Subject: Motor for 22 to 24 inch propellers

Hello,

We make parts for large multirotors and sell them through drone dealers. We need a flat brushless outrunner motor that turns one propeller of 22 to 24 inches directly. We expect to sell 1,500 a year. Dealers will fit it to aircraft already in use, so it has to suit the arms, propellers and controllers that are out there. They should also be able to take the rotor off for cleaning with hand tools.

The supply is a 12S battery, 44.4 V nominal and 50.4 V full, through a 40 A sensorless controller. We want 130 rpm/V, and 1,600 W drawn from a full battery for 30 s. For those 30 s the motor must lift 6 kg. Our 24 inch propeller takes 1.8 N m at 4,000 rpm to do that. In hover it must hold 2.5 kg for the whole flight. Allow a third more lift for gusts, and a tilting moment of 3 N m at the propeller hub in turns. The same motor must run in either direction.

The arm has four M4 screws on a 32 mm circle, which come up from below. Our propellers have a 4 mm centre bore and four M3 screws, some on a 15 mm circle and some on a 22 mm circle. Please take both, with the second set turned 45 degrees from the first. The controller takes three 3.5 mm male bullet plugs, and we need at least 80 mm of free lead.

Neighbouring parts leave room for 90 mm across, leads aside, and 37 mm from the arm to the motor's highest point. The mass should be no more than 200 g with leads, because every gram is carried four to eight times.

These aircraft fly in drizzle and land on dusty ground. Our catalogue promises IP54.

Regards

# The design

**What the propeller asks of the motor**

At 130 rpm/V the torque constant is 60/(2π × 130) = 0.0735 N m/A. From a full battery, 1,600 W is 1,600/50.4 = 32 A, which ideally gives 2.35 N m. I expect about 2.1 once the iron begins to saturate. The 6 kg lift takes 1.8 N m. It also needs 4,000/130 = 31 V of back EMF, which leaves 13 V of the nominal battery for resistance.

Torque follows lift, so a 2.5 kg hover takes 1.8 × 2.5/6 = 0.75 N m. The structure is sized for 80 N of lift, which is 6 kg and a third more, together with the 3 N m hub moment.

**Wide and flat, with many poles**

Torque grows with the square of the gap diameter and with the stack height. A 72 mm stator needs a 6 mm stack. A slimmer 50 mm stator would need 6 × (72/50)² = 12.4 mm, which takes this layout from 33.2 to 39.6 mm high, over the 37 mm limit.

I choose 36 slots and 42 poles. The same winding pattern with 12 slots and 14 poles would carry three times the flux per pole. The steel ring behind the magnets would then need a 4.2 mm wall instead of 1.4, and would weigh 83 g instead of 27. The price of 42 poles is frequency: 5,770 rpm × 21/60 = 2 kHz at no load. That calls for thin sheet, so the stack is 30 laminations of 0.2 mm.

**Iron and copper**

The magnets are bought N42SH arcs, 7 mm high and 4.2 wide, with a 0.3 mm air gap. I estimate 24 µWb a pole. A tooth 2.5 mm wide then carries 24/(2.5 × 6) = 1.6 T, and the 1.6 mm yoke carries half the flux at 1.25 T.

Each phase has 12 coils of 8 turns. In star, with a winding factor of 0.933, that gives 0.955 × √3 × 96 × 0.933 × 21 × 24 µWb = 0.0747 V s, or 128 rpm/V. Seven turns would give 146 and nine 114.

One layer of 0.8 mm wire, 0.85 over its enamel, fills the tooth. Each phase is one unbroken wire of about 2.5 m, so the resistance between two leads is 2 × 2.5 × 0.0172/0.503 = 0.17 ohm.

The coils are wound by hand. Half of them finish at the tooth root, where the last two turns would have to pass gaps of 0.82 and 0.67 mm between finished coils. The last two turns are therefore threaded through from the end of the stack. That is slow work, and I accept it for a full tooth.

**A closed top that still breathes**

An open, spoked bell would cool well but let rain fall onto the coils. This cap is closed, and its propeller holes are blind. Air enters through eight vents in the base rim and through four windows in its floor, passes the coils, and leaves by eight vents in the cap. Eight vanes under the cap drive it. They are radial, so they work in both directions.

All vents are 3.2 mm high and are cut from the side with a 16 mm T-slot cutter. The webs between them are 3 mm wide outside and widen to 5.4 inside. The base has one wider web, which holds the lead port.

**Holding the propeller on a short shaft**

Two 696 bearings sit in a column inside the stator, with centres 12.6 mm apart. The arm limits the lower one, since its retainer already stops 0.5 mm above the mounting face. The blind propeller holes limit the upper one, with 0.75 mm of metal between their drill points and the cap's underside. The hub moment puts 3,000/12.6 = 240 N on each bearing, against a static rating of 520 N.

The lower bearing locates the rotor. Lift passes from the cap to the shaft's head, then through the end screw and retainer to the lower inner ring, and from the outer ring to a shoulder in the base. A snap ring backs the bearing the other way. The upper bearing slides on a wave washer that preloads both with 24 N/mm × 0.85 mm = 20 N in the direction of lift.

The shaft is hardened 420 stainless. If its 5.6 mm relief groove took the whole 3 N m, the stress would be 32 × 3,000/(π × 5.6³) = 174 MPa, reversed at every turn. Fatigue isn't shown: the groove's corners are drawn sharp, and their radius has to be set and worked out.

**Base, cap and ring**

Thrust runs from the column through four spokes, 8 mm wide and 6 high, which also hold the M4 threads. The floor outside the stator seat carries none of it and thins to 1 mm at the rim.

At 1,500 a year the base and cap are turned from 6061-T6 slugs, milled and anodised. Castings would still need every seat machined. Both bearing seats and the stator seat are cut in one chucking, because the 0.3 mm air gap depends on their being in line.

The ring is mild steel turned from tube and pressed onto the cap's spigot. Forty-two fingers on the spigot space the magnets and back up their glue. Of the metal pieces, only the laminations, 45,000 a year, earn a die.

**Getting three wires out under a spinning rim**

Three 18 AWG silicone leads join the phase starts under the stator, and the phase ends meet in a star splice. All four joints are sleeved and potted to the floor, so a tug on a lead doesn't reach the winding.

The leads leave through a notch that is open at the top, so the finished stator can be lowered with its leads attached. A silicone grommet then slides in from outside. The notch is a dovetail, which keeps the grommet down and clear of the rotor.

**Assembly, and what a dealer can reach**

The lower bearing, snap ring, spacer, wave washer and upper bearing go into the base. The wound and varnished stator is bonded to its seat and keyed with a pin. The grommet goes in and the joints are potted. The cap, shaft, ring and magnets are assembled and balanced with a dab of epoxy, then lowered on a guide because the magnets snatch. The retainer and one M3 screw close the motor from below.

**Check against the brief**

- 130 rpm/V: 128 calculated; to be tested.
- 1,600 W for 30 s: to be tested. I estimate copper at 170 °C after a hover, with the propeller's air, on class 200 wire. The core's coating and the potting are class H, so 180 °C governs, and the cooling must be worked out before release. Leads of 20 AWG might reach 160 °C in still air, which could soften the plugs' 135 °C heat-shrink and short the phases. They are therefore 18 AWG, which heats 0.52/0.82 = 63% as much and stays near 110 °C.
- 6 kg for 30 s: an estimated 2.1 N m against 1.8; to be tested.
- 2.5 kg hover: an estimated lasting 0.85 N m against 0.75; to be tested.
- Gusts and 3 N m: the bearings carry 240 N of their 520, which outweighs the 0.6 × 240 + 0.5 × 100 = 194 N with lift and preload, but the shaft's fatigue has to be worked out, and tilt across the 0.3 mm air gap is to be tested. A violent turn at 5.9 N m would put 470 N on each bearing, which leaves little margin. Please say if your aircraft turn that hard; they would need larger bearings.
- Controller and either direction: met at 1,600 W, with 32 A of the 40, no sensors, and two leads swapped to reverse. Full throttle is open: 40 A turns the 24 inch propeller at up to 5,110 rpm, which takes only 39 + 7 = 46 V of a full battery's 50.4. A current limit for the controller has to be worked out.
- Arm and propeller patterns: met, with M4 threads on 32 mm, a 4 mm pilot, and M3 threads on 15 and 22 mm, 45 degrees apart.
- Plugs and free lead: met, with 3.5 mm male bullets and about 90 mm free against 80.
- Room: met, at 80.2 mm of 90 across with the grommet's flange and 33.2 mm of 37 high.
- Mass: missed, at about 214 g. Core 51, copper 33, base 33, cap 30, ring 27 and magnets 16 make up 190 of it. Before release, 14 g must come out of the base, cap and ring; how thin they can go has to be worked out against flux and tilt. The model still has all three before any thinning.
- IP54: missed as an enclosure rating, since a 1 mm test wire passes the 3.2 mm vents. Protection rests on coated copper, on iron that is coated except at its pole faces and seat, and on shielded bearings. Running after dust and spray is to be tested. I keep the vents because the 30 s rating needs the air. I need your answer before the catalogue is printed: can it list this motor without IP54, or should I work out a closed one, which would be heavier?
- Rotor removal: met with a 2 mm hex key, once the motor is off the arm. The lower bearing is bonded and needs heat to change, and a burnt winding means a new base and stator.

design.py (build123d, millimetres) builds the pieces and their assembly, and ends with product, the parts list, where each made piece names the folder of its shop programs. Its other words: bodies: what moves as one, the first standing still; joins: how the copies of a body hold; joints: a tree, each at 0 in the pose drawn; flexible: thin and springy; cables: drawn only; order: each copy with the way it comes from, and how far; show: about six seconds of the product at work; stands: false if it is held, hung or bolted down; mounted: what a wall, door or bench holds; part_of: the larger machine; in_place: wound, tied or threaded where it sits; carries: the load of its use; yearly: how many are made in a year; spec: the ratings, loads, sizes and flows of such a product; drives: what moves each axis; tools: tool points with their payload.

FILE: design.py
"""Flat brushless outrunner for a multirotor: size 7206, 36 slots, 42 poles, 130 KV, 12S."""
import math

from build123d import *


# Outside
MOTOR_D, MOTOR_H = 79, 33.2
MOTOR_R = MOTOR_D / 2
EDGE, LEAD_IN = 0.2, 0.3  # broken edges; chamfers that lead into fits
VENTS, VENT_H, WEB = 8, 3.2, 3
VENT_CUTTER_D, VENT_PATH_R = 16, 42.5  # a T-slot cutter runs round the rim, so the webs widen inward
RUN_GAP = 0.5

# Base, from its mounting face
FOOT_D, FOOT_H, FOOT_TOP_D = 40, 3.5, 48  # conical foot under the rim
RIM_H, BASE_FLOOR, BASE_WALL = 5.2, 1, 2.5  # the rim's wall
FLOOR_TAPER = 0.6  # the floor thickens by this from the rim to the foot
RIM_TOP, FLOOR_TOP, CHANNEL_R = FOOT_H + RIM_H, FOOT_H + BASE_FLOOR, MOTOR_R - BASE_WALL
BASE_VENT_Z = FLOOR_TOP + VENT_H / 2
BASE_TURN = 141  # direction of the lead port
MOUNTS, MOUNT_PCD, MOUNT_D, MOUNT_TAP_DRILL = 4, 32, 4, 3.3  # M4 for the aircraft's arm
SPOKE_W, SPOKE_H, WINDOW_ROOT_R, CORNER_R = 8, 6, 10, 3.5  # spokes and windows
COLUMN_D, COLUMN_BORE, MOUTH_D = 17.6, 12, 15.1  # bearing column
SEAT_WALL, SEAT_LEDGE, SEAT_PLAY = 1.2, 0.7, 0.06  # bonded stator seat
PORT_W, PORT_WEB, PORT_ANGLE = 11, 2.5, 82  # lead port: a dovetail notch in a web's place, open at the top

# Bearings 696 (6 x 15 x 5, shielded, clearance C3) and what holds the rotor in them
# The lower one locates: lift presses it against the column's shoulder, and a snap ring backs it the other way.
# The upper one slides in its seat on a wave washer, which preloads both with 20 N in the direction of the lift.
BEARING_BORE, BEARING_D, BEARING_W = 6, 15, 5
INNER_RING_D, SHIELD_D, SHIELD_SINK, SHIELD_GAP = 8.9, 12.4, 0.3, 0.1
BEARING_PRESS, BEARING_SLIDE = 0.015, 0.01  # lower seat N7, upper seat G6 and greased
LOWER_BEARING_Z, UPPER_BEARING_Z = 2.5, 15.1  # as far apart as the retainer and the propeller's holes allow
COLUMN_TOP = UPPER_BEARING_Z + BEARING_W
WAVE_D, WAVE_BORE, WAVE_T, WAVES = 14.6, 12, 0.2, 3
WAVE_H, WAVE_FREE = 0.9, 1.75  # fitted and free height; at 24 N/mm the scatter of spacer and shoulder is 3 N
WAVE_Z = UPPER_BEARING_Z - WAVE_H
SNAP_D, SNAP_W, SNAP_T, SNAP_GAP, SNAP_GROOVE_W = 15.5, 1.3, 1, 3, 1.1  # flat snap ring SB 15 and its groove
SNAP_GROOVE_Z = LOWER_BEARING_Z - SNAP_GROOVE_W
RETAINER_D, RETAINER_T, RETAINER_BORE = 8.6, 2, 3.2
RETAINER_PILOT_D, RETAINER_PILOT_H = 5.95, 0.8
CLAMP_GAP = 0.6  # pilot to shaft; 0.1 is left on the shortest stack, so the screw always clamps the inner rings
RETAINER_Z = LOWER_BEARING_Z - RETAINER_T
SPACER_D, SPACER_BORE, SPACER_RIB_D, SPACER_RIB_W = 8.4, 6.1, 11.5, 1  # the rib keeps it in line until the shaft is in
SPACER_Z = LOWER_BEARING_Z + BEARING_W
SPACER_L = UPPER_BEARING_Z - SPACER_Z
M3, M3_TAP_DRILL = 3, 2.5
SCREW_L, SCREW_HEAD_D, SCREW_KEY, SCREW_SOCKET = 8, 6.72, 2, 1.1  # ISO 10642 M3 x 8
DRILL_POINT = 118

# Rotor ring
RING_H, RING_WALL = 10, 1.4
RING_Z = RIM_TOP + RUN_GAP
RING_BORE = MOTOR_D - 2 * RING_WALL
CAP_Z = RING_Z + RING_H

# Rotor cap, from its seam with the ring
CAP_RIM_H, CAP_VENT_Z, LAND, LAND_STEP = 5.5, 2.8, 1.3, 0.2
PAD_D, PAD_TOP, PAD_H, PAD_FILLET = 35, 8.8, 1.3, 0.8
PROP_HOLES = [(15, 0), (22, 45)]  # circle and first angle of each set of four M3 for the propeller
PROP_THREAD, PROP_DRILL = 5, 5.9  # blind, so that the top stays closed
CAP_WALL, CAP_SKIN = 2.5, 0.9  # rim and top
SPIGOT_H, SPIGOT_PRESS, FINGER_H = 1.5, 0.08, 2  # spigot with 42 magnet fingers
HUB_D, SKIRT_D, SKIRT_BORE = 26.5, 23, 19  # hub whose skirt overlaps the column
BOSS_D, BOSS_H = 8.6, 0.5  # boss that bears on the upper inner ring alone
BOSS_Z = COLUMN_TOP - CAP_Z
SKIRT_H = BOSS_Z + BOSS_H
VANE_T, VANE_Z, CEILING_FLAT = 1, 1.5, 6  # fan vanes, one behind each web
CAP_BORE_R = MOTOR_R - CAP_WALL
CONE_R, CONE_Z = MOTOR_R - LAND - LAND_STEP, CAP_RIM_H + LAND_STEP
CONE_SLOPE = (PAD_TOP - PAD_H - CONE_Z) / (CONE_R - PAD_D / 2)

# Shaft, from its lower end
PILOT_D, COLLAR_D, COLLAR_SINK = 4, 9, 0.1
COLLAR_H, KNURL_PRESS = 3, 0.08  # knurled head that takes the cap's thrust and the end screw's tightening
KNURLS, KNURL_DEPTH = 36, 0.2  # straight knurl, which serrates the collar's rim
JOURNAL_D, NECK_D = 5.99, 6.02  # g6 in the bearings, pressed into the cap
RELIEF_D, RELIEF_W = 5.6, 0.8  # grinding relief
SHAFT_THREAD, SHAFT_DRILL = 5.5, 7  # M3 for the end screw
SHAFT_Z = RETAINER_Z + RETAINER_T + RETAINER_PILOT_H + CLAMP_GAP
SHAFT_L = MOTOR_H - SHAFT_Z
COLLAR_TOP = CAP_Z + PAD_TOP - COLLAR_SINK - SHAFT_Z
NECK_Z = COLUMN_TOP - SHAFT_Z

# Magnets
POLES, MAGNET_H, MAGNET_W, AIR_GAP = 42, 7, 4.2, 0.3
MAGNET_GLUE, MAGNET_PLAY = 0.03, 0.1
MAGNET_Z = CAP_Z - SPIGOT_H - MAGNET_H
PUTTY_AT, PUTTY_ARC, PUTTY_T, PUTTY_H = 60, 8, 0.8, 1  # a dab where balancing asks for it

# Stator core
SLOTS, STATOR_D, STATOR_BORE = 36, 72, 52
SHEETS, SHEET_T = 30, 0.2
STACK_H = SHEETS * SHEET_T
STACK_MID = MAGNET_Z + MAGNET_H / 2
STACK_Z = STACK_MID - STACK_H / 2
SLOT_PITCH = 360 / SLOTS
TOOTH_W, ROOT_R, SHOE_R, SHOE_W, SHOE_RISE, SLOT_CORNER = 2.5, 27.6, 35, 4.7, 0.2, 0.25
KEY_D, KEY_R, KEY_PLAY = 1.5, 26.2, 0.05
COAT, COAT_BORE, COAT_D = 0.12, 54.2, 71.8  # epoxy; the ledge and the pole faces stay bare

# Winding
# Star, AabBCcaABbcC three times: 12 coils of 8 turns a phase, winding factor 0.933, 24 uWb a pole.
# The wire is enamelled, class 200: 0.8 of copper, 0.85 over the enamel, so that the turns lie close.
WIRE_D, WIRE_BEND, WIRE_PITCH, TURNS, PHASES = 0.8, 1, 0.85, 8, "UVW"
FIRST_TURN_R = 28.4
THREADED_TURNS = 2  # a coil that ends at the root shuts its slot, so its last turns are threaded through from the face
LEG_Y = TOOTH_W / 2 + COAT + WIRE_D / 2
LEG_Z, STEP_DROP = STACK_H / 2 + COAT, 0.5  # end turns are half rounds, not drawn flat onto the tooth
LINK_R, LINK_BOW, LINK_Z = 31, 16.5, -5.8  # the links between pairs of coils lie under the stack
LEG_R = math.hypot(FIRST_TURN_R, LEG_Y)
LEG_ANGLE = math.degrees(math.atan2(LEG_Y, FIRST_TURN_R))
START_ANGLE = 2 * SLOT_PITCH - LEG_ANGLE  # where V starts, in line with the port
STAR_ANGLE = -3 * SLOT_PITCH + LEG_ANGLE  # where V ends
STATOR_TURN = BASE_TURN - START_ANGLE

# Splices, leads and plugs
LANES = (-1, 0, 1)  # U, V and W side by side
LEAD_D, LEAD_PITCH, LEAD_Z = 2.3, 3, 6.15  # 18 AWG; thinner leads could soften the plugs' heat-shrink
SPLICE_R, SPLICE_L, SPLICE_D, SPLICE_BORE, STRAND_BORE = 30.3, 4, 2.3, 1, 1.3  # bores for the winding's wire and the lead's strands
SLEEVE_T, SLEEVE_OVER, SLEEVE_PLAY = 0.25, 0.6, 0.04  # glass-fibre sleeving over each joint
STAR_R, STAR_L, STAR_H, STAR_BORE = 32.2, 3, 1.6, 0.85
# All four joints are potted to the floor: the resin takes a pull or push on the leads, keeps the joints off the metal, and cools them
POT_WALL, POT_COVER, POT_EDGE = 0.5, 0.3, 1
STAR_Z = FLOOR_TOP + POT_COVER + SLEEVE_T + STAR_H / 2
# The grommet slides along the leads into the port from outside; the dovetail keeps it down, clear of the rotor
GROMMET_R, GROMMET_L, GROMMET_H, GROMMET_SQUEEZE, GROMMET_CORNER = 35.7, 4.5, 3.8, 0.2, 0.5
FLANGE_W, FLANGE_T, BARB_L, BARB_H = 13, 1, 0.8, 0.4
PLUG_D, PLUG_L, CUP_D, CUP_L, CUP_DEPTH = 3.5, 7, 4.2, 5, 3.5  # 3.5 mm bullet
BOOT_T, BOOT_OVER, SHRINK_GRIP = 0.3, 2, 0.04
LEAD_BEND, LOOSE_PITCH = 13, 3
LEAD_TURN = (0, 29, 58, 87)  # degrees round the bend
LEAD_TWIST = [(-20.5, 54.7, 28, 60), (-3.6, 58.9, 0, 120), (13.4, 54.7, -28, 180)]  # x, y, heading and roll
PLUGS_AT, PLUGS_TURN, PLUG_PITCH = (27.5, 41.5), -57, 5
PLUG_Z = CUP_D / 2 + BOOT_T

UP = (Align.CENTER, Align.CENTER, Align.MIN)
ALONG = (Align.MIN, Align.CENTER, Align.CENTER)


def polar(r, angle, z=0):
    return Vector(r * math.cos(math.radians(angle)), r * math.sin(math.radians(angle)), z)


def corners(shape, *points):
    """The corners of a sketch that lie at the given points."""
    return [shape.vertices().sort_by_distance(Vector(*p))[0] for p in points]


def tapped_hole(thread, drilled):
    """A blind M3 hole with its countersink and drill point, from z = 0 downward."""
    point = M3_TAP_DRILL / 2 / math.tan(math.radians(DRILL_POINT / 2))
    with BuildPart(mode=Mode.PRIVATE) as hole:
        with BuildSketch(Plane.XZ):
            Polygon((0, 0), (0, -drilled - point), (M3_TAP_DRILL / 2, -drilled), (M3_TAP_DRILL / 2, -thread),
                    (M3 / 2, -thread), (M3 / 2, -EDGE / 2), (M3 / 2 + EDGE / 2, 0), align=None)
        revolve(axis=Axis.Z)
    return hole.part


def sector(inner_r, outer_r, count, rib):
    """The room between two of count radial ribs, about +x, with milled corners."""
    with BuildSketch(mode=Mode.PRIVATE) as room:
        Circle(outer_r)
        Circle(inner_r, mode=Mode.SUBTRACT)
        with PolarLocations(0, count, 180 / count):
            Rectangle(MOTOR_D, rib, align=ALONG[:2], mode=Mode.SUBTRACT)
        add(room.faces().sort_by(Axis.X)[-1], mode=Mode.REPLACE)
        fillet(room.vertices(), CORNER_R)
    return room.sketch


def fan_pocket():
    return sector(HUB_D / 2, CAP_BORE_R, VENTS, VANE_T)


def base_window():
    return sector(WINDOW_ROOT_R, STATOR_BORE / 2 - SEAT_WALL, MOUNTS, SPOKE_W)


def ceiling(r):
    """Height of the cap's underside: flat round the hub, then one skin under the cone."""
    return CONE_Z - CAP_SKIN + (CONE_R - max(r, HUB_D / 2 + CEILING_FLAT)) * CONE_SLOPE


def vent_lead(r):
    """Degrees by which the cutter's edge at radius r runs ahead of its axis."""
    return math.degrees(math.acos((r ** 2 + VENT_PATH_R ** 2 - (VENT_CUTTER_D / 2) ** 2) / (2 * r * VENT_PATH_R)))


def vent_spans(port=False):
    """From and to, in degrees, that the cutter's axis runs for each vent; the lead port widens the web on +x."""
    webs = [PORT_W + 2 * PORT_WEB if port and k % VENTS == 0 else WEB for k in range(VENTS + 1)]
    beside = [vent_lead(MOTOR_R) + math.degrees(math.asin(web / MOTOR_D)) for web in webs]
    return [(k * 360 / VENTS + beside[k], (k + 1) * 360 / VENTS - beside[k + 1]) for k in range(VENTS)]


def vent(start, end):
    """The room that one vent takes out of a rim, about z = 0, with half-round ends."""
    with BuildSketch(mode=Mode.PRIVATE) as section:
        with Locations((VENT_PATH_R, 0)):
            SlotOverall(VENT_CUTTER_D, VENT_H)
        Rectangle(2 * VENT_PATH_R, 2 * VENT_H, mode=Mode.INTERSECT)
    first, last = (Rot(Z=angle) * (Plane.XZ * section.face()) for angle in (start, end))
    with BuildPart(mode=Mode.PRIVATE) as room:
        revolve(first, Axis.Z, end - start)
        revolve(first, Axis(polar(VENT_PATH_R, start), (0, 0, 1)), 90)
        revolve(last, Axis(polar(VENT_PATH_R, end), (0, 0, -1)), 90)
    return room.part


def dovetail(width, height):
    """The section of the lead port, or of what fills it, from its floor."""
    with BuildSketch(mode=Mode.PRIVATE) as section:
        Trapezoid(width, height, PORT_ANGLE, align=UP[1:])
    return section.sketch


def make_base():
    seat_r, well_r, ledge_r = (STATOR_BORE - SEAT_PLAY) / 2, STATOR_BORE / 2 - SEAT_WALL, STATOR_BORE / 2 + SEAT_LEDGE
    lower_r, upper_r = (BEARING_D - BEARING_PRESS) / 2, (BEARING_D + BEARING_SLIDE) / 2
    stack_top = STACK_Z + STACK_H
    vents, window, port = [vent(*span) for span in vent_spans(port=True)], base_window(), dovetail(PORT_W, RIM_TOP - FLOOR_TOP)
    with BuildPart() as base:
        with BuildSketch(Plane.XZ) as section:
            Polygon((MOUTH_D / 2, 0), (FOOT_D / 2, 0), (FOOT_TOP_D / 2, FOOT_H - FLOOR_TAPER), (CHANNEL_R, FOOT_H),
                    (MOTOR_R, FOOT_H), (MOTOR_R, RIM_TOP), (CHANNEL_R, RIM_TOP), (CHANNEL_R, FLOOR_TOP), (ledge_r, FLOOR_TOP),
                    (ledge_r, STACK_Z), (seat_r, STACK_Z), (seat_r, stack_top), (well_r, stack_top), (well_r, SPOKE_H),
                    (COLUMN_D / 2, SPOKE_H), (COLUMN_D / 2, COLUMN_TOP), (upper_r, COLUMN_TOP), (upper_r, WAVE_Z),
                    (COLUMN_BORE / 2, WAVE_Z), (COLUMN_BORE / 2, SPACER_Z), (lower_r, SPACER_Z),
                    (lower_r, LOWER_BEARING_Z + LEAD_IN), (MOUTH_D / 2, LOWER_BEARING_Z), align=None)
            chamfer(corners(section, (MOUTH_D / 2, 0), (upper_r, COLUMN_TOP), (seat_r, stack_top)), LEAD_IN)
            chamfer(corners(section, (MOTOR_R, FOOT_H), (MOTOR_R, RIM_TOP), (COLUMN_D / 2, COLUMN_TOP)), EDGE)
        revolve(axis=Axis.Z)
        with Locations((0, 0, SNAP_GROOVE_Z)):  # groove for the snap ring
            Cylinder(SNAP_D / 2, SNAP_GROOVE_W, align=UP, mode=Mode.SUBTRACT)
        with BuildSketch():  # cooling windows between the spokes
            with PolarLocations(0, MOUNTS):
                add(window)
        extrude(amount=SPOKE_H, mode=Mode.SUBTRACT)
        with PolarLocations(MOUNT_PCD / 2, MOUNTS, 180 / MOUNTS):
            Cylinder(MOUNT_D / 2, SPOKE_H, align=UP, mode=Mode.SUBTRACT)
            Cone(MOUNT_D / 2 + EDGE, MOUNT_D / 2, EDGE, align=UP, mode=Mode.SUBTRACT)
        with Locations(polar(KEY_R, -START_ANGLE, STACK_Z)):  # groove for the key pin
            Cylinder((KEY_D + KEY_PLAY) / 2, STACK_H, align=UP, mode=Mode.SUBTRACT)
        with Locations((0, 0, BASE_VENT_Z)):
            add(vents, mode=Mode.SUBTRACT)
        with BuildSketch(Plane(origin=(MOTOR_R, 0, FLOOR_TOP), x_dir=(0, 1, 0), z_dir=(1, 0, 0))):  # lead port
            add(port)
        extrude(amount=-2 * BASE_WALL, mode=Mode.SUBTRACT)
    return base.part


def make_rotor_cap():
    spigot_r, tip = (RING_BORE + SPIGOT_PRESS) / 2, -SPIGOT_H - FINGER_H
    head_z, bore_r = PAD_TOP - COLLAR_SINK - COLLAR_H, BEARING_BORE / 2
    flat_r = HUB_D / 2 + CEILING_FLAT
    vents, pocket, hole = [vent(*span) for span in vent_spans()], fan_pocket(), tapped_hole(PROP_THREAD, PROP_DRILL)
    with BuildPart() as cap:
        with BuildSketch(Plane.XZ) as section:
            Polygon((bore_r, BOSS_Z), (BOSS_D / 2, BOSS_Z), (BOSS_D / 2, SKIRT_H), (SKIRT_BORE / 2, SKIRT_H),
                    (SKIRT_BORE / 2, 0), (SKIRT_D / 2, 0), (SKIRT_D / 2, VANE_Z),
                    (CAP_BORE_R, VANE_Z), (CAP_BORE_R, tip), (spigot_r, tip), (spigot_r, 0), (MOTOR_R, 0),
                    (MOTOR_R, CAP_RIM_H), (MOTOR_R - LAND, CAP_RIM_H), (CONE_R, CONE_Z), (PAD_D / 2, PAD_TOP - PAD_H),
                    (PAD_D / 2, PAD_TOP), (COLLAR_D / 2, PAD_TOP), (COLLAR_D / 2, head_z), (bore_r, head_z), align=None)
            fillet(corners(section, (PAD_D / 2, PAD_TOP - PAD_H)), PAD_FILLET)
            chamfer(corners(section, (MOTOR_R, 0), (MOTOR_R, CAP_RIM_H), (PAD_D / 2, PAD_TOP)), EDGE)
            chamfer(corners(section, (spigot_r, tip), (bore_r, head_z)), LEAD_IN)
        revolve(axis=Axis.Z)
        with BuildPart(mode=Mode.SUBTRACT):  # pockets that leave the fan's vanes
            with BuildSketch(Plane.XY.offset(VANE_Z)):
                with PolarLocations(0, VENTS, 180 / VENTS):
                    add(pocket)
            extrude(amount=PAD_TOP)
            with BuildSketch(Plane.XZ):
                Polygon((0, 0), (MOTOR_R, 0), (MOTOR_R, ceiling(MOTOR_R)), (flat_r, ceiling(flat_r)), (0, ceiling(0)), align=None)
            revolve(axis=Axis.Z, mode=Mode.INTERSECT)
        with BuildSketch(Plane.XY.offset(tip)):  # a notch for each magnet
            with PolarLocations(CAP_BORE_R, POLES):
                Rectangle(2 * CAP_WALL, MAGNET_W + MAGNET_PLAY)
        extrude(amount=FINGER_H, mode=Mode.SUBTRACT)
        for circle, first in PROP_HOLES:
            with Locations((0, 0, PAD_TOP)), PolarLocations(circle / 2, 4, first):
                add(hole, mode=Mode.SUBTRACT)
        with Locations((0, 0, CAP_VENT_Z)):
            add(vents, mode=Mode.SUBTRACT)
    return cap.part


def make_rotor_ring():
    with BuildPart() as ring:
        with BuildSketch(Plane.XZ) as section:
            with Locations((RING_BORE / 2, 0)):
                Rectangle(RING_WALL, RING_H, align=Align.MIN)
            chamfer(corners(section, (RING_BORE / 2, RING_H), (RING_BORE / 2, 0)), LEAD_IN)
            chamfer(corners(section, (MOTOR_R, RING_H), (MOTOR_R, 0)), EDGE)
        revolve(axis=Axis.Z)
    return ring.part


def make_shaft():
    head_r, head_z = (COLLAR_D + KNURL_PRESS) / 2, COLLAR_TOP - COLLAR_H
    hole = tapped_hole(SHAFT_THREAD, SHAFT_DRILL)
    with BuildPart() as shaft:
        with BuildSketch(Plane.XZ) as section:
            Polygon((0, 0), (JOURNAL_D / 2, 0), (JOURNAL_D / 2, NECK_Z), (NECK_D / 2, NECK_Z + LEAD_IN),
                    (NECK_D / 2, head_z - RELIEF_W), (RELIEF_D / 2, head_z - RELIEF_W), (RELIEF_D / 2, head_z),
                    (head_r, head_z), (head_r, COLLAR_TOP), (PILOT_D / 2, COLLAR_TOP), (PILOT_D / 2, SHAFT_L), (0, SHAFT_L), align=None)
            chamfer(corners(section, (JOURNAL_D / 2, 0), (head_r, head_z), (PILOT_D / 2, SHAFT_L)), LEAD_IN)
        revolve(axis=Axis.Z)
        with BuildSketch(Plane.XY.offset(head_z)):
            with PolarLocations(head_r, KNURLS):
                RegularPolygon(KNURL_DEPTH, 4)
        extrude(amount=COLLAR_H, mode=Mode.SUBTRACT)
        add(hole, rotation=(180, 0, 0), mode=Mode.SUBTRACT)  # for the end screw
    return shaft.part


def make_retainer():
    top, sink = RETAINER_T + RETAINER_PILOT_H, (SCREW_HEAD_D - RETAINER_BORE) / 2
    with BuildPart() as retainer:
        with BuildSketch(Plane.XZ) as section:
            Polygon((SCREW_HEAD_D / 2, 0), (RETAINER_D / 2, 0), (RETAINER_D / 2, RETAINER_T), (RETAINER_PILOT_D / 2, RETAINER_T),
                    (RETAINER_PILOT_D / 2, top), (RETAINER_BORE / 2, top), (RETAINER_BORE / 2, sink), align=None)
            chamfer(corners(section, (RETAINER_D / 2, 0), (RETAINER_PILOT_D / 2, top)), LEAD_IN)
        revolve(axis=Axis.Z)
    return retainer.part


def make_spacer():
    with BuildPart() as spacer:
        Cylinder(SPACER_D / 2, SPACER_L, align=UP)
        with Locations((0, 0, SPACER_L / 2)):
            Cylinder(SPACER_RIB_D / 2, SPACER_RIB_W)
        Hole(SPACER_BORE / 2)
        chamfer(spacer.edges().filter_by(GeomType.CIRCLE).group_by(SortBy.RADIUS)[0], LEAD_IN)
    return spacer.part


def slot_outline():
    """Corners of the slot between the tooth on +x and the next, open past the rim."""
    flank = [Vector(ROOT_R, TOOTH_W / 2), Vector(SHOE_R, TOOTH_W / 2), Vector(SHOE_R + SHOE_RISE, SHOE_W / 2), Vector(STATOR_D / 2 + 2 * SLOT_CORNER, SHOE_W / 2)]
    other = [Vector(p.X, -p.Y).rotate(Axis.Z, SLOT_PITCH) for p in reversed(flank)]
    return [(p.X, p.Y) for p in flank + other]


def core_face(bore, outside, coat=0):
    """Yoke, teeth and shoes, with the slots narrowed by a coat."""
    with BuildSketch(mode=Mode.PRIVATE) as slot:
        Polygon(*slot_outline(), align=None)
        fillet(slot.vertices(), SLOT_CORNER)
        if coat:
            offset(amount=-coat)
    with BuildSketch(mode=Mode.PRIVATE) as core:
        Circle(outside / 2)
        Circle(bore / 2, mode=Mode.SUBTRACT)
        with PolarLocations(0, SLOTS):
            add(slot.sketch, mode=Mode.SUBTRACT)
    return core.sketch


def make_lamination():
    face = core_face(STATOR_BORE, STATOR_D)
    with BuildPart() as lamination:
        extrude(face, amount=SHEET_T)
        with Locations((KEY_R, 0)):  # locating notch
            Hole((KEY_D + KEY_PLAY) / 2)
    return lamination.part


def make_core_insulation():
    coated, bare = core_face(COAT_BORE, COAT_D, COAT), core_face(STATOR_BORE, STATOR_D)
    with BuildPart() as insulation:
        extrude(coated, amount=STACK_H / 2 + COAT, both=True)
        extrude(bare, amount=STACK_H / 2, both=True, mode=Mode.SUBTRACT)
    return insulation.part


def pair_legs(pair):
    """Where the wire passes the stack, up and down in turn: outward along one tooth, back along the next the other way round."""
    way, radii = (-1) ** pair, [FIRST_TURN_R + turn * WIRE_PITCH for turn in range(TURNS)]
    return [Vector(r, y * LEG_Y).rotate(Axis.Z, tooth * SLOT_PITCH)
            for tooth, side, turns in ((2 * pair, way, radii), (2 * pair + 1, -way, radii[::-1])) for r in turns for y in (side, -side)]


def at_height(point, z):
    return Vector(point.X, point.Y, z)


def coil_pair(legs):
    """Two coils, from the top of their first leg to the top of their last; the step between them passes under the end turns."""
    edges, z = [], LEG_Z
    for k, (a, b) in enumerate(zip(legs, legs[1:])):
        before, z = z, LEG_Z if k % 2 == 0 else -LEG_Z - STEP_DROP * (k == 2 * TURNS - 1)
        if k:
            edges.append(Edge.make_line(at_height(a, before), at_height(a, z)))
        crown = at_height((a + b) / 2, z + math.copysign((b - a).length / 2, z))
        edges.append(Edge.make_three_point_arc(at_height(a, z), crown, at_height(b, z)))
    return edges


def link(leave, arrive, z):
    """From one pair of coils to the next of its phase, under the stack and outside the other phases' legs."""
    middle = math.degrees(math.atan2(leave.Y + arrive.Y, leave.X + arrive.X))
    bow = [polar(LINK_R, middle + side * LINK_BOW, z) for side in (-1, 1)]
    return FilletPolyline(at_height(leave, LEG_Z), at_height(leave, z), *bow, at_height(arrive, z), at_height(arrive, LEG_Z), radius=WIRE_BEND).edges()


def tail(leg, angle, beside, reach, z):
    """From a splice, which lies along the radius at that angle, up through a coil's leg."""
    end, knee = (Vector(r, beside, z - STACK_MID).rotate(Axis.Z, angle) for r in (reach, LEG_R))
    way = [end, knee] if beside else [end]
    return FilletPolyline(*way, at_height(leg, end.Z), at_height(leg, LEG_Z), radius=WIRE_BEND).edges()


def wire_path(phase):
    """One unbroken wire: from its lead's splice round six pairs of teeth to the star point."""
    pairs, lane = [pair_legs(n) for n in range(phase, SLOTS // 2, len(PHASES))], LANES[phase]
    edges = [*tail(pairs[0][0], START_ANGLE, lane * LEAD_PITCH, SPLICE_R + SPLICE_L / 2, LEAD_Z), *coil_pair(pairs[0])]
    for pair, following in zip(pairs, pairs[1:]):
        edges += [*link(pair[-1], following[0], LINK_Z - phase * WIRE_PITCH), *coil_pair(following)]
    return Wire([*edges, *tail(pairs[-1][-1], STAR_ANGLE, lane * WIRE_PITCH, STAR_R + STAR_L, STAR_Z)])


def winding(phase):
    path = wire_path(phase)
    with BuildPart() as wire:
        with BuildSketch(Plane(path @ 0, z_dir=path % 0)):
            Circle(WIRE_D / 2)
        sweep(path=path, clean=False)
    return wire.part


def make_winding_u():
    return winding(0)


def make_winding_v():
    return winding(1)


def make_winding_w():
    return winding(2)


def make_grommet():
    """From its inner end, on the floor of the port."""
    body_w, lead_z = PORT_W + GROMMET_SQUEEZE, LEAD_Z - FLOOR_TOP
    body, barb = dovetail(body_w, GROMMET_H), dovetail(body_w + 2 * BARB_H, GROMMET_H)
    with BuildPart() as grommet:
        for x, section in ((0, dovetail(PORT_W - GROMMET_SQUEEZE, GROMMET_H)), (BARB_L, barb)):
            with BuildSketch(Plane.YZ.offset(x)):
                add(section)
        loft()
        with BuildSketch(Plane.YZ.offset(BARB_L)):
            add(body)
        extrude(amount=GROMMET_L - BARB_L)
        with BuildSketch(Plane.YZ.offset(GROMMET_L)):
            Rectangle(FLANGE_W, GROMMET_H, align=UP[1:])
        extrude(amount=-FLANGE_T)
        fillet(grommet.edges().filter_by(Axis.Z).group_by(Axis.X)[-1], GROMMET_CORNER)
        with Locations(Plane.YZ.offset(GROMMET_L)), Locations(*[(lane * LEAD_PITCH, lead_z) for lane in LANES]):
            CounterSinkHole(LEAD_D / 2, LEAD_D / 2 + EDGE, counter_sink_angle=60)
    return grommet.part


# Bought pieces

def make_magnet():
    with BuildPart() as magnet:
        with BuildSketch():
            Circle(RING_BORE / 2 - MAGNET_GLUE)
            Circle(STATOR_D / 2 + AIR_GAP, mode=Mode.SUBTRACT)
            Rectangle(MOTOR_R, MAGNET_W, align=ALONG[:2], mode=Mode.INTERSECT)
        extrude(amount=MAGNET_H)
    return magnet.part


def make_balance_compound():
    with BuildPart() as dab:
        with BuildSketch(Plane.XZ):
            with Locations((RING_BORE / 2 - PUTTY_T, 0)):
                Rectangle(PUTTY_T, PUTTY_H, align=Align.MIN)
        revolve(axis=Axis.Z, revolution_arc=PUTTY_ARC)
    return dab.part


def make_inner_ring():
    with BuildPart() as ring:
        Cylinder(INNER_RING_D / 2, BEARING_W, align=UP)
        Hole(BEARING_BORE / 2)
    return ring.part


def make_outer_ring():
    with BuildPart() as ring:
        Cylinder(BEARING_D / 2, BEARING_W, align=UP)
        Hole(SHIELD_D / 2)
        with Locations((0, 0, SHIELD_SINK)):
            Cylinder(SHIELD_D / 2, BEARING_W - 2 * SHIELD_SINK, align=UP)
        Hole(INNER_RING_D / 2 + SHIELD_GAP)
    return ring.part


def wave(radius):
    """One rim of the wave washer's underside."""
    rise = (WAVE_H - WAVE_T) / 2
    return Edge.make_spline([polar(radius, a, rise + rise * math.cos(math.radians(WAVES * a))) for a in range(0, 360, 10)], periodic=True)


def make_wave_washer():
    with BuildPart() as washer:
        extrude(Face.make_surface_from_curves(wave(WAVE_BORE / 2), wave(WAVE_D / 2)), amount=WAVE_T, dir=(0, 0, 1))
    return washer.part


def make_snap_ring():
    with BuildPart() as ring:
        with BuildSketch():
            Circle(SNAP_D / 2)
            Circle(SNAP_D / 2 - SNAP_W, mode=Mode.SUBTRACT)
            Rectangle(SNAP_D, SNAP_GAP, align=ALONG[:2], mode=Mode.SUBTRACT)
        extrude(amount=SNAP_T)
    return ring.part


def make_end_screw():
    with BuildPart() as screw:
        with BuildSketch(Plane.XZ) as section:
            Polygon((0, 0), (0, -SCREW_L), (M3 / 2, -SCREW_L), (M3 / 2, (M3 - SCREW_HEAD_D) / 2), (SCREW_HEAD_D / 2, 0), align=None)
            chamfer(corners(section, (M3 / 2, -SCREW_L)), LEAD_IN)
        revolve(axis=Axis.Z)
        with BuildSketch():
            RegularPolygon(SCREW_KEY / 2, 6, major_radius=False)
        extrude(amount=-SCREW_SOCKET, mode=Mode.SUBTRACT)
    return screw.part


def make_key_pin():
    with BuildPart() as pin:
        Cylinder(KEY_D / 2, STACK_H, align=UP)
        chamfer(pin.edges().filter_by(GeomType.CIRCLE), EDGE)
    return pin.part


def bundle(d, spread=0):
    """A round section; with spread it is flat, round a row of wires."""
    with BuildSketch(mode=Mode.PRIVATE) as section:
        if spread:
            SlotOverall(d + spread, d)
        else:
            Circle(d / 2)
    return section.sketch


def tube(outside, bore, length, spread=0):
    """A tube along +x."""
    with BuildPart() as piece:
        with BuildSketch(Plane.YZ):
            add(bundle(outside, spread))
            add(bundle(bore, spread), mode=Mode.SUBTRACT)
        extrude(amount=length)
    return piece.part


def make_splice():
    """Its bore steps up halfway, from the winding's wire to the lead's strands."""
    with BuildPart() as splice:
        with BuildSketch():
            Polygon((0, SPLICE_BORE / 2), (SPLICE_L / 2, SPLICE_BORE / 2), (SPLICE_L / 2, STRAND_BORE / 2), (SPLICE_L, STRAND_BORE / 2),
                    (SPLICE_L, SPLICE_D / 2), (0, SPLICE_D / 2), align=None)
        revolve(axis=Axis.X)
    return splice.part


def make_splice_sleeve():
    return tube(SPLICE_D + 2 * SLEEVE_T, SPLICE_D + SLEEVE_PLAY, SPLICE_L + 2 * SLEEVE_OVER)


def make_star_splice():
    return tube(STAR_H, STAR_BORE, STAR_L, spread=2 * WIRE_PITCH)


def make_star_sleeve():
    return tube(STAR_H + 2 * SLEEVE_T, STAR_H + SLEEVE_PLAY, STAR_L + 2 * SLEEVE_OVER, spread=2 * WIRE_PITCH)


def potting(length, z, sleeve_d, sleeve_l, across=(0,), spread=0, leads=False):
    """A bead of resin along +x, from the floor over sleeves that lie at height z, and closed round their outer ends."""
    width = max(across) - min(across) + spread + sleeve_d + 2 * POT_WALL
    with BuildPart() as bead:
        with Locations((0, 0, FLOOR_TOP - z)):
            Box(length, width, z - FLOOR_TOP + sleeve_d / 2 + POT_COVER, align=(Align.MIN, Align.CENTER, Align.MIN))
        fillet(bead.edges().filter_by(Axis.X).group_by(Axis.Z)[-1], POT_EDGE)
        for d, reach in [(sleeve_d + SLEEVE_PLAY, sleeve_l)] + [(LEAD_D, length)] * leads:
            with BuildSketch(Plane.YZ):
                with Locations(*[(y, 0) for y in across]):
                    add(bundle(d, spread))
            extrude(amount=reach, mode=Mode.SUBTRACT)
    return bead.part


def make_lead_potting():
    return potting(GROMMET_R - SPLICE_R + SLEEVE_OVER, LEAD_Z, SPLICE_D + 2 * SLEEVE_T, SPLICE_L + 2 * SLEEVE_OVER,
                   across=[lane * LEAD_PITCH for lane in LANES], leads=True)


def make_star_potting():
    sleeve_l = STAR_L + 2 * SLEEVE_OVER
    return potting(sleeve_l + POT_WALL, STAR_Z, STAR_H + 2 * SLEEVE_T, sleeve_l, spread=2 * WIRE_PITCH)


def make_plug():
    with BuildPart() as plug:
        with BuildSketch() as section:
            Polygon((CUP_DEPTH, 0), (CUP_L + PLUG_L, 0), (CUP_L + PLUG_L, PLUG_D / 2), (CUP_L, PLUG_D / 2), (CUP_L, CUP_D / 2),
                    (0, CUP_D / 2), (0, LEAD_D / 2 + EDGE), (CUP_DEPTH, LEAD_D / 2 + EDGE), align=None)
            fillet(corners(section, (CUP_L + PLUG_L, PLUG_D / 2)), PLUG_D / 3)
        revolve(axis=Axis.X)
    return plug.part


def make_plug_sleeve():
    grip = (CUP_D - SHRINK_GRIP) / 2
    with BuildPart() as boot:
        with BuildSketch():
            Polygon((-BOOT_OVER, LEAD_D / 2), (0, grip), (CUP_L, grip), (CUP_L, CUP_D / 2 + BOOT_T),
                    (-BOOT_T / 2, CUP_D / 2 + BOOT_T), (-BOOT_OVER, LEAD_D / 2 + BOOT_T), align=None)
        revolve(axis=Axis.X)
    return boot.part


def at_port(r, lane=0, z=LEAD_Z):
    return Rot(Z=BASE_TURN) * Pos(r, lane * LEAD_PITCH, z)


def at_star(r):
    return Rot(Z=STATOR_TURN + STAR_ANGLE) * Pos(r, 0, STAR_Z)


def at_plug(lane):
    return Location((*PLUGS_AT, PLUG_Z), (0, 0, PLUGS_TURN)) * Pos(Y=-lane * PLUG_PITCH)


def lead(lane):
    """From its splice through the grommet, a quarter turn to the right, half a twist, and into its plug's cup."""
    mouth, beside = GROMMET_R + GROMMET_L, Pos(Y=lane * LOOSE_PITCH)
    turn = [at_port(mouth) * Pos(Y=-LEAD_BEND) * Rot(Z=-angle) * Pos(Y=LEAD_BEND + lane * LEAD_PITCH) for angle in LEAD_TURN]
    twist = [Pos(x, y, LOOSE_PITCH + LEAD_D / 2) * Rot(Z=heading) * Rot(X=roll) * beside for x, y, heading, roll in LEAD_TWIST]
    way = [at_port(SPLICE_R + SPLICE_L, lane), *turn, *twist, at_plug(lane) * Pos(-BOOT_OVER), at_plug(lane) * Pos(CUP_DEPTH)]
    return {"d": LEAD_D, "finish": "black rubber", "through": [["stator", list(p.position), list(p.x_axis.direction)] for p in way]}


if __name__ == "__main__":
    lamination, magnet = make_lamination(), make_magnet()
    inner_ring, outer_ring = make_inner_ring(), make_outer_ring()
    splice, splice_sleeve, plug, plug_sleeve = make_splice(), make_splice_sleeve(), make_plug(), make_plug_sleeve()
    stator = Rot(Z=STATOR_TURN) * Pos(Z=STACK_MID)
    assembly = Compound(children=[
        Rot(Z=BASE_TURN) * make_base(),  # Base-1
        *[stator * Pos(Z=k * SHEET_T - STACK_H / 2) * lamination for k in range(SHEETS)],  # Lamination
        stator * make_core_insulation(),  # Core insulation-1
        stator * make_winding_u(),  # Winding U-1
        stator * make_winding_v(),  # Winding V-1
        stator * make_winding_w(),  # Winding W-1
        stator * Pos(KEY_R, 0, -STACK_H / 2) * make_key_pin(),  # Key pin-1
        *[at_port(SPLICE_R, lane) * splice for lane in LANES],  # Splice
        *[at_port(SPLICE_R - SLEEVE_OVER, lane) * splice_sleeve for lane in LANES],  # Splice sleeve
        at_port(SPLICE_R - SLEEVE_OVER) * make_lead_potting(),  # Lead potting-1
        at_port(GROMMET_R, z=FLOOR_TOP) * make_grommet(),  # Grommet-1
        at_star(STAR_R) * make_star_splice(),  # Star splice-1
        at_star(STAR_R - SLEEVE_OVER) * make_star_sleeve(),  # Star sleeve-1
        at_star(STAR_R - SLEEVE_OVER) * make_star_potting(),  # Star potting-1
        *[at_plug(lane) * plug for lane in LANES],  # Plug
        *[at_plug(lane) * plug_sleeve for lane in LANES],  # Plug sleeve
        *[Pos(Z=z) * outer_ring for z in (LOWER_BEARING_Z, UPPER_BEARING_Z)],  # Bearing outer ring
        *[Pos(Z=z) * inner_ring for z in (LOWER_BEARING_Z, UPPER_BEARING_Z)],  # Bearing inner ring
        Pos(Z=WAVE_Z) * make_wave_washer(),  # Wave washer-1
        Pos(Z=LOWER_BEARING_Z - SNAP_T) * make_snap_ring(),  # Snap ring-1
        Pos(Z=CAP_Z) * make_rotor_cap(),  # Rotor cap-1
        Pos(Z=RING_Z) * make_rotor_ring(),  # Rotor ring-1
        Pos(Z=SHAFT_Z) * make_shaft(),  # Shaft-1
        *[Rot(Z=k * 360 / POLES) * Pos(Z=MAGNET_Z) * magnet for k in range(0, POLES, 2)],  # North magnet
        *[Rot(Z=k * 360 / POLES) * Pos(Z=MAGNET_Z) * magnet for k in range(1, POLES, 2)],  # South magnet
        Rot(Z=PUTTY_AT) * Pos(Z=MAGNET_Z - PUTTY_H) * make_balance_compound(),  # Balance compound-1
        Pos(Z=SPACER_Z) * make_spacer(),  # Spacer-1
        Pos(Z=RETAINER_Z) * make_retainer(),  # Retainer-1
        Pos(Z=RETAINER_Z) * Rot(X=180) * make_end_screw(),  # End screw-1
    ])


def copies(name, count):
    return [f"{name}-{k + 1}" for k in range(count)]


LAMINATIONS = copies("Lamination", SHEETS)
WINDINGS = [f"Winding {phase}-1" for phase in PHASES]
NORTHS, SOUTHS = copies("North magnet", POLES // 2), copies("South magnet", POLES // 2)
SPLICES, SPLICE_SLEEVES = copies("Splice", 3), copies("Splice sleeve", 3)
PLUGS, PLUG_SLEEVES = copies("Plug", 3), copies("Plug sleeve", 3)
ABOVE, BELOW = [0, 0, 1], [0, 0, -1]
TO_PORT, TO_STAR = list(polar(1, BASE_TURN)), list(polar(1, STATOR_TURN + STAR_ANGLE))
TO_PLUG_TIP = list(polar(1, PLUGS_TURN))
PAD_CENTRE = [0, 0, CAP_Z + PAD_TOP]
# A 24 x 7.5 inch propeller lifts about 6 kg at full throttle (4,000 rpm, 1.8 N m), which the 30 s rating gives.
FULL_LIFT_KG = 6
THRUST = 80  # newtons: the full lift and a third more for gusts
HUB_MOMENT = 3  # N m from the propeller in turns and forward flight: 240 N on each bearing, under half of its static rating
OUTER_HOLE_R = PROP_HOLES[-1][0] / 2


def sleeving(size, grams):
    return {"bought": f"glass-fibre sleeving {size}, varnished, 200 C", "material": "glass", "finish": "#d9c9a0 plastic", "grams": grams}


def resin(grams):
    return {"bought": "epoxy resin potting compound, alumina filled, class H", "finish": "black plastic", "grams": grams}


def arc_magnet(pole):
    return {"bought": f"neodymium arc magnet N42SH 7 x 4.2 x 1.8, {pole} pole inward", "finish": "nickel", "grams": 0.39}


product = {
    "name": "Brushless outrunner drone motor 7206, 130 KV",
    "yearly": 1500,
    "pieces": {
        "Base": {"folder": "base", "material": "aluminium 6061-T6", "finish": "#302f2d anodised"},
        "Rotor cap": {"folder": "rotor_cap", "material": "aluminium 6061-T6", "finish": "#302f2d anodised"},
        "Rotor ring": {"folder": "rotor_ring", "material": "mild steel S235", "finish": "#2c2b2d paint"},
        "Shaft": {"folder": "shaft", "material": "stainless steel 420", "finish": "stainless steel"},
        "Retainer": {"folder": "retainer", "material": "stainless steel 303", "finish": "stainless steel"},
        "Spacer": {"folder": "spacer", "material": "aluminium 6061-T6", "finish": "aluminium"},
        "Grommet": {"folder": "grommet", "material": "silicone", "finish": "black rubber"},
        "Lamination": {"folder": "lamination", "material": "electrical steel M270-35A", "finish": "steel"},
        **{f"Winding {phase}": {"folder": f"winding_{phase.lower()}", "material": "copper", "finish": "copper", "flexible": True} for phase in PHASES},
        "Core insulation": {"bought": "epoxy resin insulating powder, class H, fused on 0.12 thick", "finish": "#6f8f3a plastic", "grams": 1.1},
        "North magnet": arc_magnet("north"),
        "South magnet": arc_magnet("south"),
        "Balance compound": {"bought": "epoxy resin balancing compound", "finish": "blue plastic", "grams": 0.01},
        # Balls, cage and shields are drawn as part of the outer ring
        "Bearing outer ring": {"bought": "BEARING 696", "grams": 2.7},
        "Bearing inner ring": {"bought": "BEARING 696", "grams": 1.2},
        "Wave washer": {"bought": f"wave spring washer for bearing 696, {WAVE_D} x {WAVE_BORE} x {WAVE_T}, free height {WAVE_FREE}, 20 N",
                        "material": "spring steel", "finish": "bright steel", "grams": 0.09, "flexible": True},
        "Snap ring": {"bought": "bore snap ring SB 15 x 1, groove 15.5 x 1.1", "material": "spring steel", "finish": "blackened steel",
                      "grams": 0.4, "flexible": True},
        "End screw": {"bought": "ISO10642 M3x8", "material": "stainless steel 304", "finish": "stainless steel"},
        "Key pin": {"bought": "ISO2338 1.5x6"},
        "Splice": {"bought": "stepped solder splice terminal 0.5 to 0.8 mm2, tinned copper", "material": "copper", "finish": "tin", "grams": 0.11},
        "Star splice": {"bought": "parallel solder splice terminal 1.5 mm2, tinned copper", "material": "copper", "finish": "tin", "grams": 0.07},
        "Splice sleeve": sleeving("2.3 x 5.2", 0.01),
        "Star sleeve": sleeving("2.7 x 4.2", 0.02),
        "Lead potting": resin(0.2),
        "Star potting": resin(0.06),
        "Plug sleeve": {"bought": "heat-shrink tube 4.8 x 7, polyolefin 135 C", "material": "HDPE", "finish": "black rubber", "grams": 0.04},
        "Plug": {"bought": "bullet connector plug 3.5 mm, gold plated, 40 A", "material": "brass", "finish": "gold", "grams": 0.7},
    },
    "bodies": {
        "stator": ["Base-1"],
        "rotor": ["Rotor cap-1", "Rotor ring-1", "Shaft-1", *NORTHS, *SOUTHS, "Balance compound-1",
                  *copies("Bearing inner ring", 2), "Spacer-1", "Retainer-1", "End screw-1"],
    },
    "joins": [
        *[[a, b, "glue"] for a, b in zip(LAMINATIONS, LAMINATIONS[1:])],
        *[[sheet, "Base-1", "glue"] for sheet in LAMINATIONS],  # retaining compound for 180 C
        ["Key pin-1", "Base-1", "glue"],
        *[["Core insulation-1", sheet, "glue"] for sheet in (LAMINATIONS[0], LAMINATIONS[-1])],
        *[[wire, "Core insulation-1", "glue"] for wire in WINDINGS],
        # High-melting solder, solid to 296 C
        *[[wire, splice, "solder"] for wire, splice in zip(WINDINGS, SPLICES)],
        *[[wire, "Star splice-1", "solder"] for wire in WINDINGS],
        # The varnish sticks the sleeves to their joints, and the resin sticks them to the floor
        *[[sleeve, splice, "glue"] for sleeve, splice in zip([*SPLICE_SLEEVES, "Star sleeve-1"], [*SPLICES, "Star splice-1"])],
        *[["Lead potting-1", piece, "glue"] for piece in ("Base-1", *SPLICE_SLEEVES)],
        *[["Star potting-1", piece, "glue"] for piece in ("Base-1", "Star sleeve-1")],
        *[[sleeve, plug, "press"] for sleeve, plug in zip(PLUG_SLEEVES, PLUGS)],
        ["Grommet-1", "Base-1", "snap"],
        ["Snap ring-1", "Base-1", "snap"],
        # The press fits that get hot are made with retaining compound
        *[["Bearing outer ring-1", "Base-1", how] for how in ("press", "glue")],
        *[[piece, "Rotor cap-1", how] for piece in ("Shaft-1", "Rotor ring-1") for how in ("press", "glue")],
        ["End screw-1", "Shaft-1", "glue"],
        *[[magnet, "Rotor ring-1", "glue"] for magnet in NORTHS + SOUTHS],  # epoxy for 150 C
        ["Balance compound-1", "Rotor ring-1", "glue"],
    ],
    "joints": [{"name": "rotor", "type": "hinge", "on": "stator", "moves": "rotor", "at": [0, 0, STACK_MID], "axis": ABOVE}],
    # 0.073 N m/A less what saturation takes: 12 A lasting, 32 A for 30 s; 130 rpm/V at 44.4 V, unloaded
    "drives": [{"joint": "rotor", "by": ["Winding U-1", "North magnet-1"], "rated": 0.85, "peak": 2.1, "speed": 130 * 44.4 * 6}],
    "tools": [{"on": "Rotor cap-1", "at": PAD_CENTRE, "payload_kg": FULL_LIFT_KG}],
    # Supply: the aircraft's 12S battery, 44.4 V (50.4 V full), through its 40 A sensorless controller, which also stops the motor.
    # Controller outputs U, V, W, 32 A for 30 s: plug, 18 AWG lead, splice, winding, star splice. No brake, encoder or sensor.
    # Each lead is soldered into its splice and its plug, and is drawn only up to the splice's mouth
    "cables": [lead(lane) for lane in LANES],
    "order": [
        {"put": ["Base-1"]},
        {"put": ["Bearing outer ring-1", "Bearing inner ring-1"], "from": BELOW, "travel": 12},
        {"put": ["Snap ring-1"], "from": BELOW, "travel": 5},
        {"put": ["Spacer-1"], "from": ABOVE, "travel": 14},
        {"put": ["Wave washer-1"], "from": ABOVE, "travel": 8},
        {"put": ["Bearing outer ring-2", "Bearing inner ring-2"], "from": ABOVE, "travel": 10},
        {"group": "wound stator", "steps": [
            {"put": LAMINATIONS[:1]},
            *[{"put": [sheet], "from": ABOVE, "travel": 5} for sheet in LAMINATIONS[1:]],
            {"put": ["Core insulation-1"], "in_place": "poured"},
            *[{"put": [wire], "in_place": "wound"} for wire in WINDINGS],
            {"put": ["Star splice-1"], "from": TO_STAR, "travel": 10},
            {"put": ["Star sleeve-1"], "from": TO_STAR, "travel": 10},
            {"put": SPLICES, "from": TO_PORT, "travel": 10},
            *[{"put": [sleeve], "from": TO_PORT, "travel": 10} for sleeve in SPLICE_SLEEVES],
            {"put": PLUGS, "from": ABOVE, "travel": 35},
            *[{"put": [sleeve], "from": [-v for v in TO_PLUG_TIP], "travel": 8} for sleeve in PLUG_SLEEVES],
        ]},
        # The stator comes varnished and tested, the grommet already on its leads behind the plugs; the leads drop into the open port
        {"put": ["@wound stator"], "from": ABOVE, "travel": 25},
        {"put": ["Key pin-1"], "from": ABOVE, "travel": 12},
        {"put": ["Grommet-1"], "from": TO_PORT, "travel": 10},
        *[{"put": [bead], "in_place": "poured"} for bead in ("Lead potting-1", "Star potting-1")],  # by a needle, through the next vent
        {"group": "bell", "steps": [
            {"put": ["Rotor cap-1"]},
            {"put": ["Shaft-1"], "from": ABOVE, "travel": 30},
            {"put": ["Rotor ring-1"], "from": BELOW, "travel": 20},
            {"put": NORTHS, "from": BELOW, "travel": 20},
            {"put": SOUTHS, "from": BELOW, "travel": 20},
            {"put": ["Balance compound-1"], "in_place": "poured"},
        ]},
        {"put": ["@bell"], "from": ABOVE, "travel": 25},
        {"put": ["Retainer-1"], "from": BELOW, "travel": 8},
        {"put": ["End screw-1"], "from": BELOW, "travel": 12},
    ],
    "show": [
        {"move": {"rotor": 180}, "seconds": 2},
        {"move": {"rotor": 1800}, "seconds": 4, "steady": True},
    ],
    "carries": [{"on": ["Rotor cap-1"], "newtons": THRUST, "way": ABOVE}],
    "stands": False,
    "mounted": ["Base-1"],
    "part_of": "multirotor drone",
    "spec": {
        "size": [MOTOR_D, None, MOTOR_H], "grams": 200, "volts": 44.4, "watts": 1600, "ip": 54,
        "mates": [["Base-1", f"PCD {MOUNT_PCD}"], *[["Rotor cap-1", f"PCD {circle}"] for circle, _ in PROP_HOLES]],
        # Estimated thrust; the hub's moment, as a pull and a push at two opposite screws; the torque of 32 A without saturation
        "loads": [{"on": "Rotor cap-1", "newtons": THRUST, "way": ABOVE, "at": PAD_CENTRE},
                  *[{"on": "Rotor cap-1", "newtons": round(1000 * HUB_MOMENT / (2 * OUTER_HOLE_R)), "way": way,
                     "at": list(polar(OUTER_HOLE_R, PROP_HOLES[-1][1] + turn, PAD_CENTRE[2]))} for way, turn in ((ABOVE, 0), (BELOW, 180))],
                  {"joint": "rotor", "newton_metres": 2.35}],
    },
}
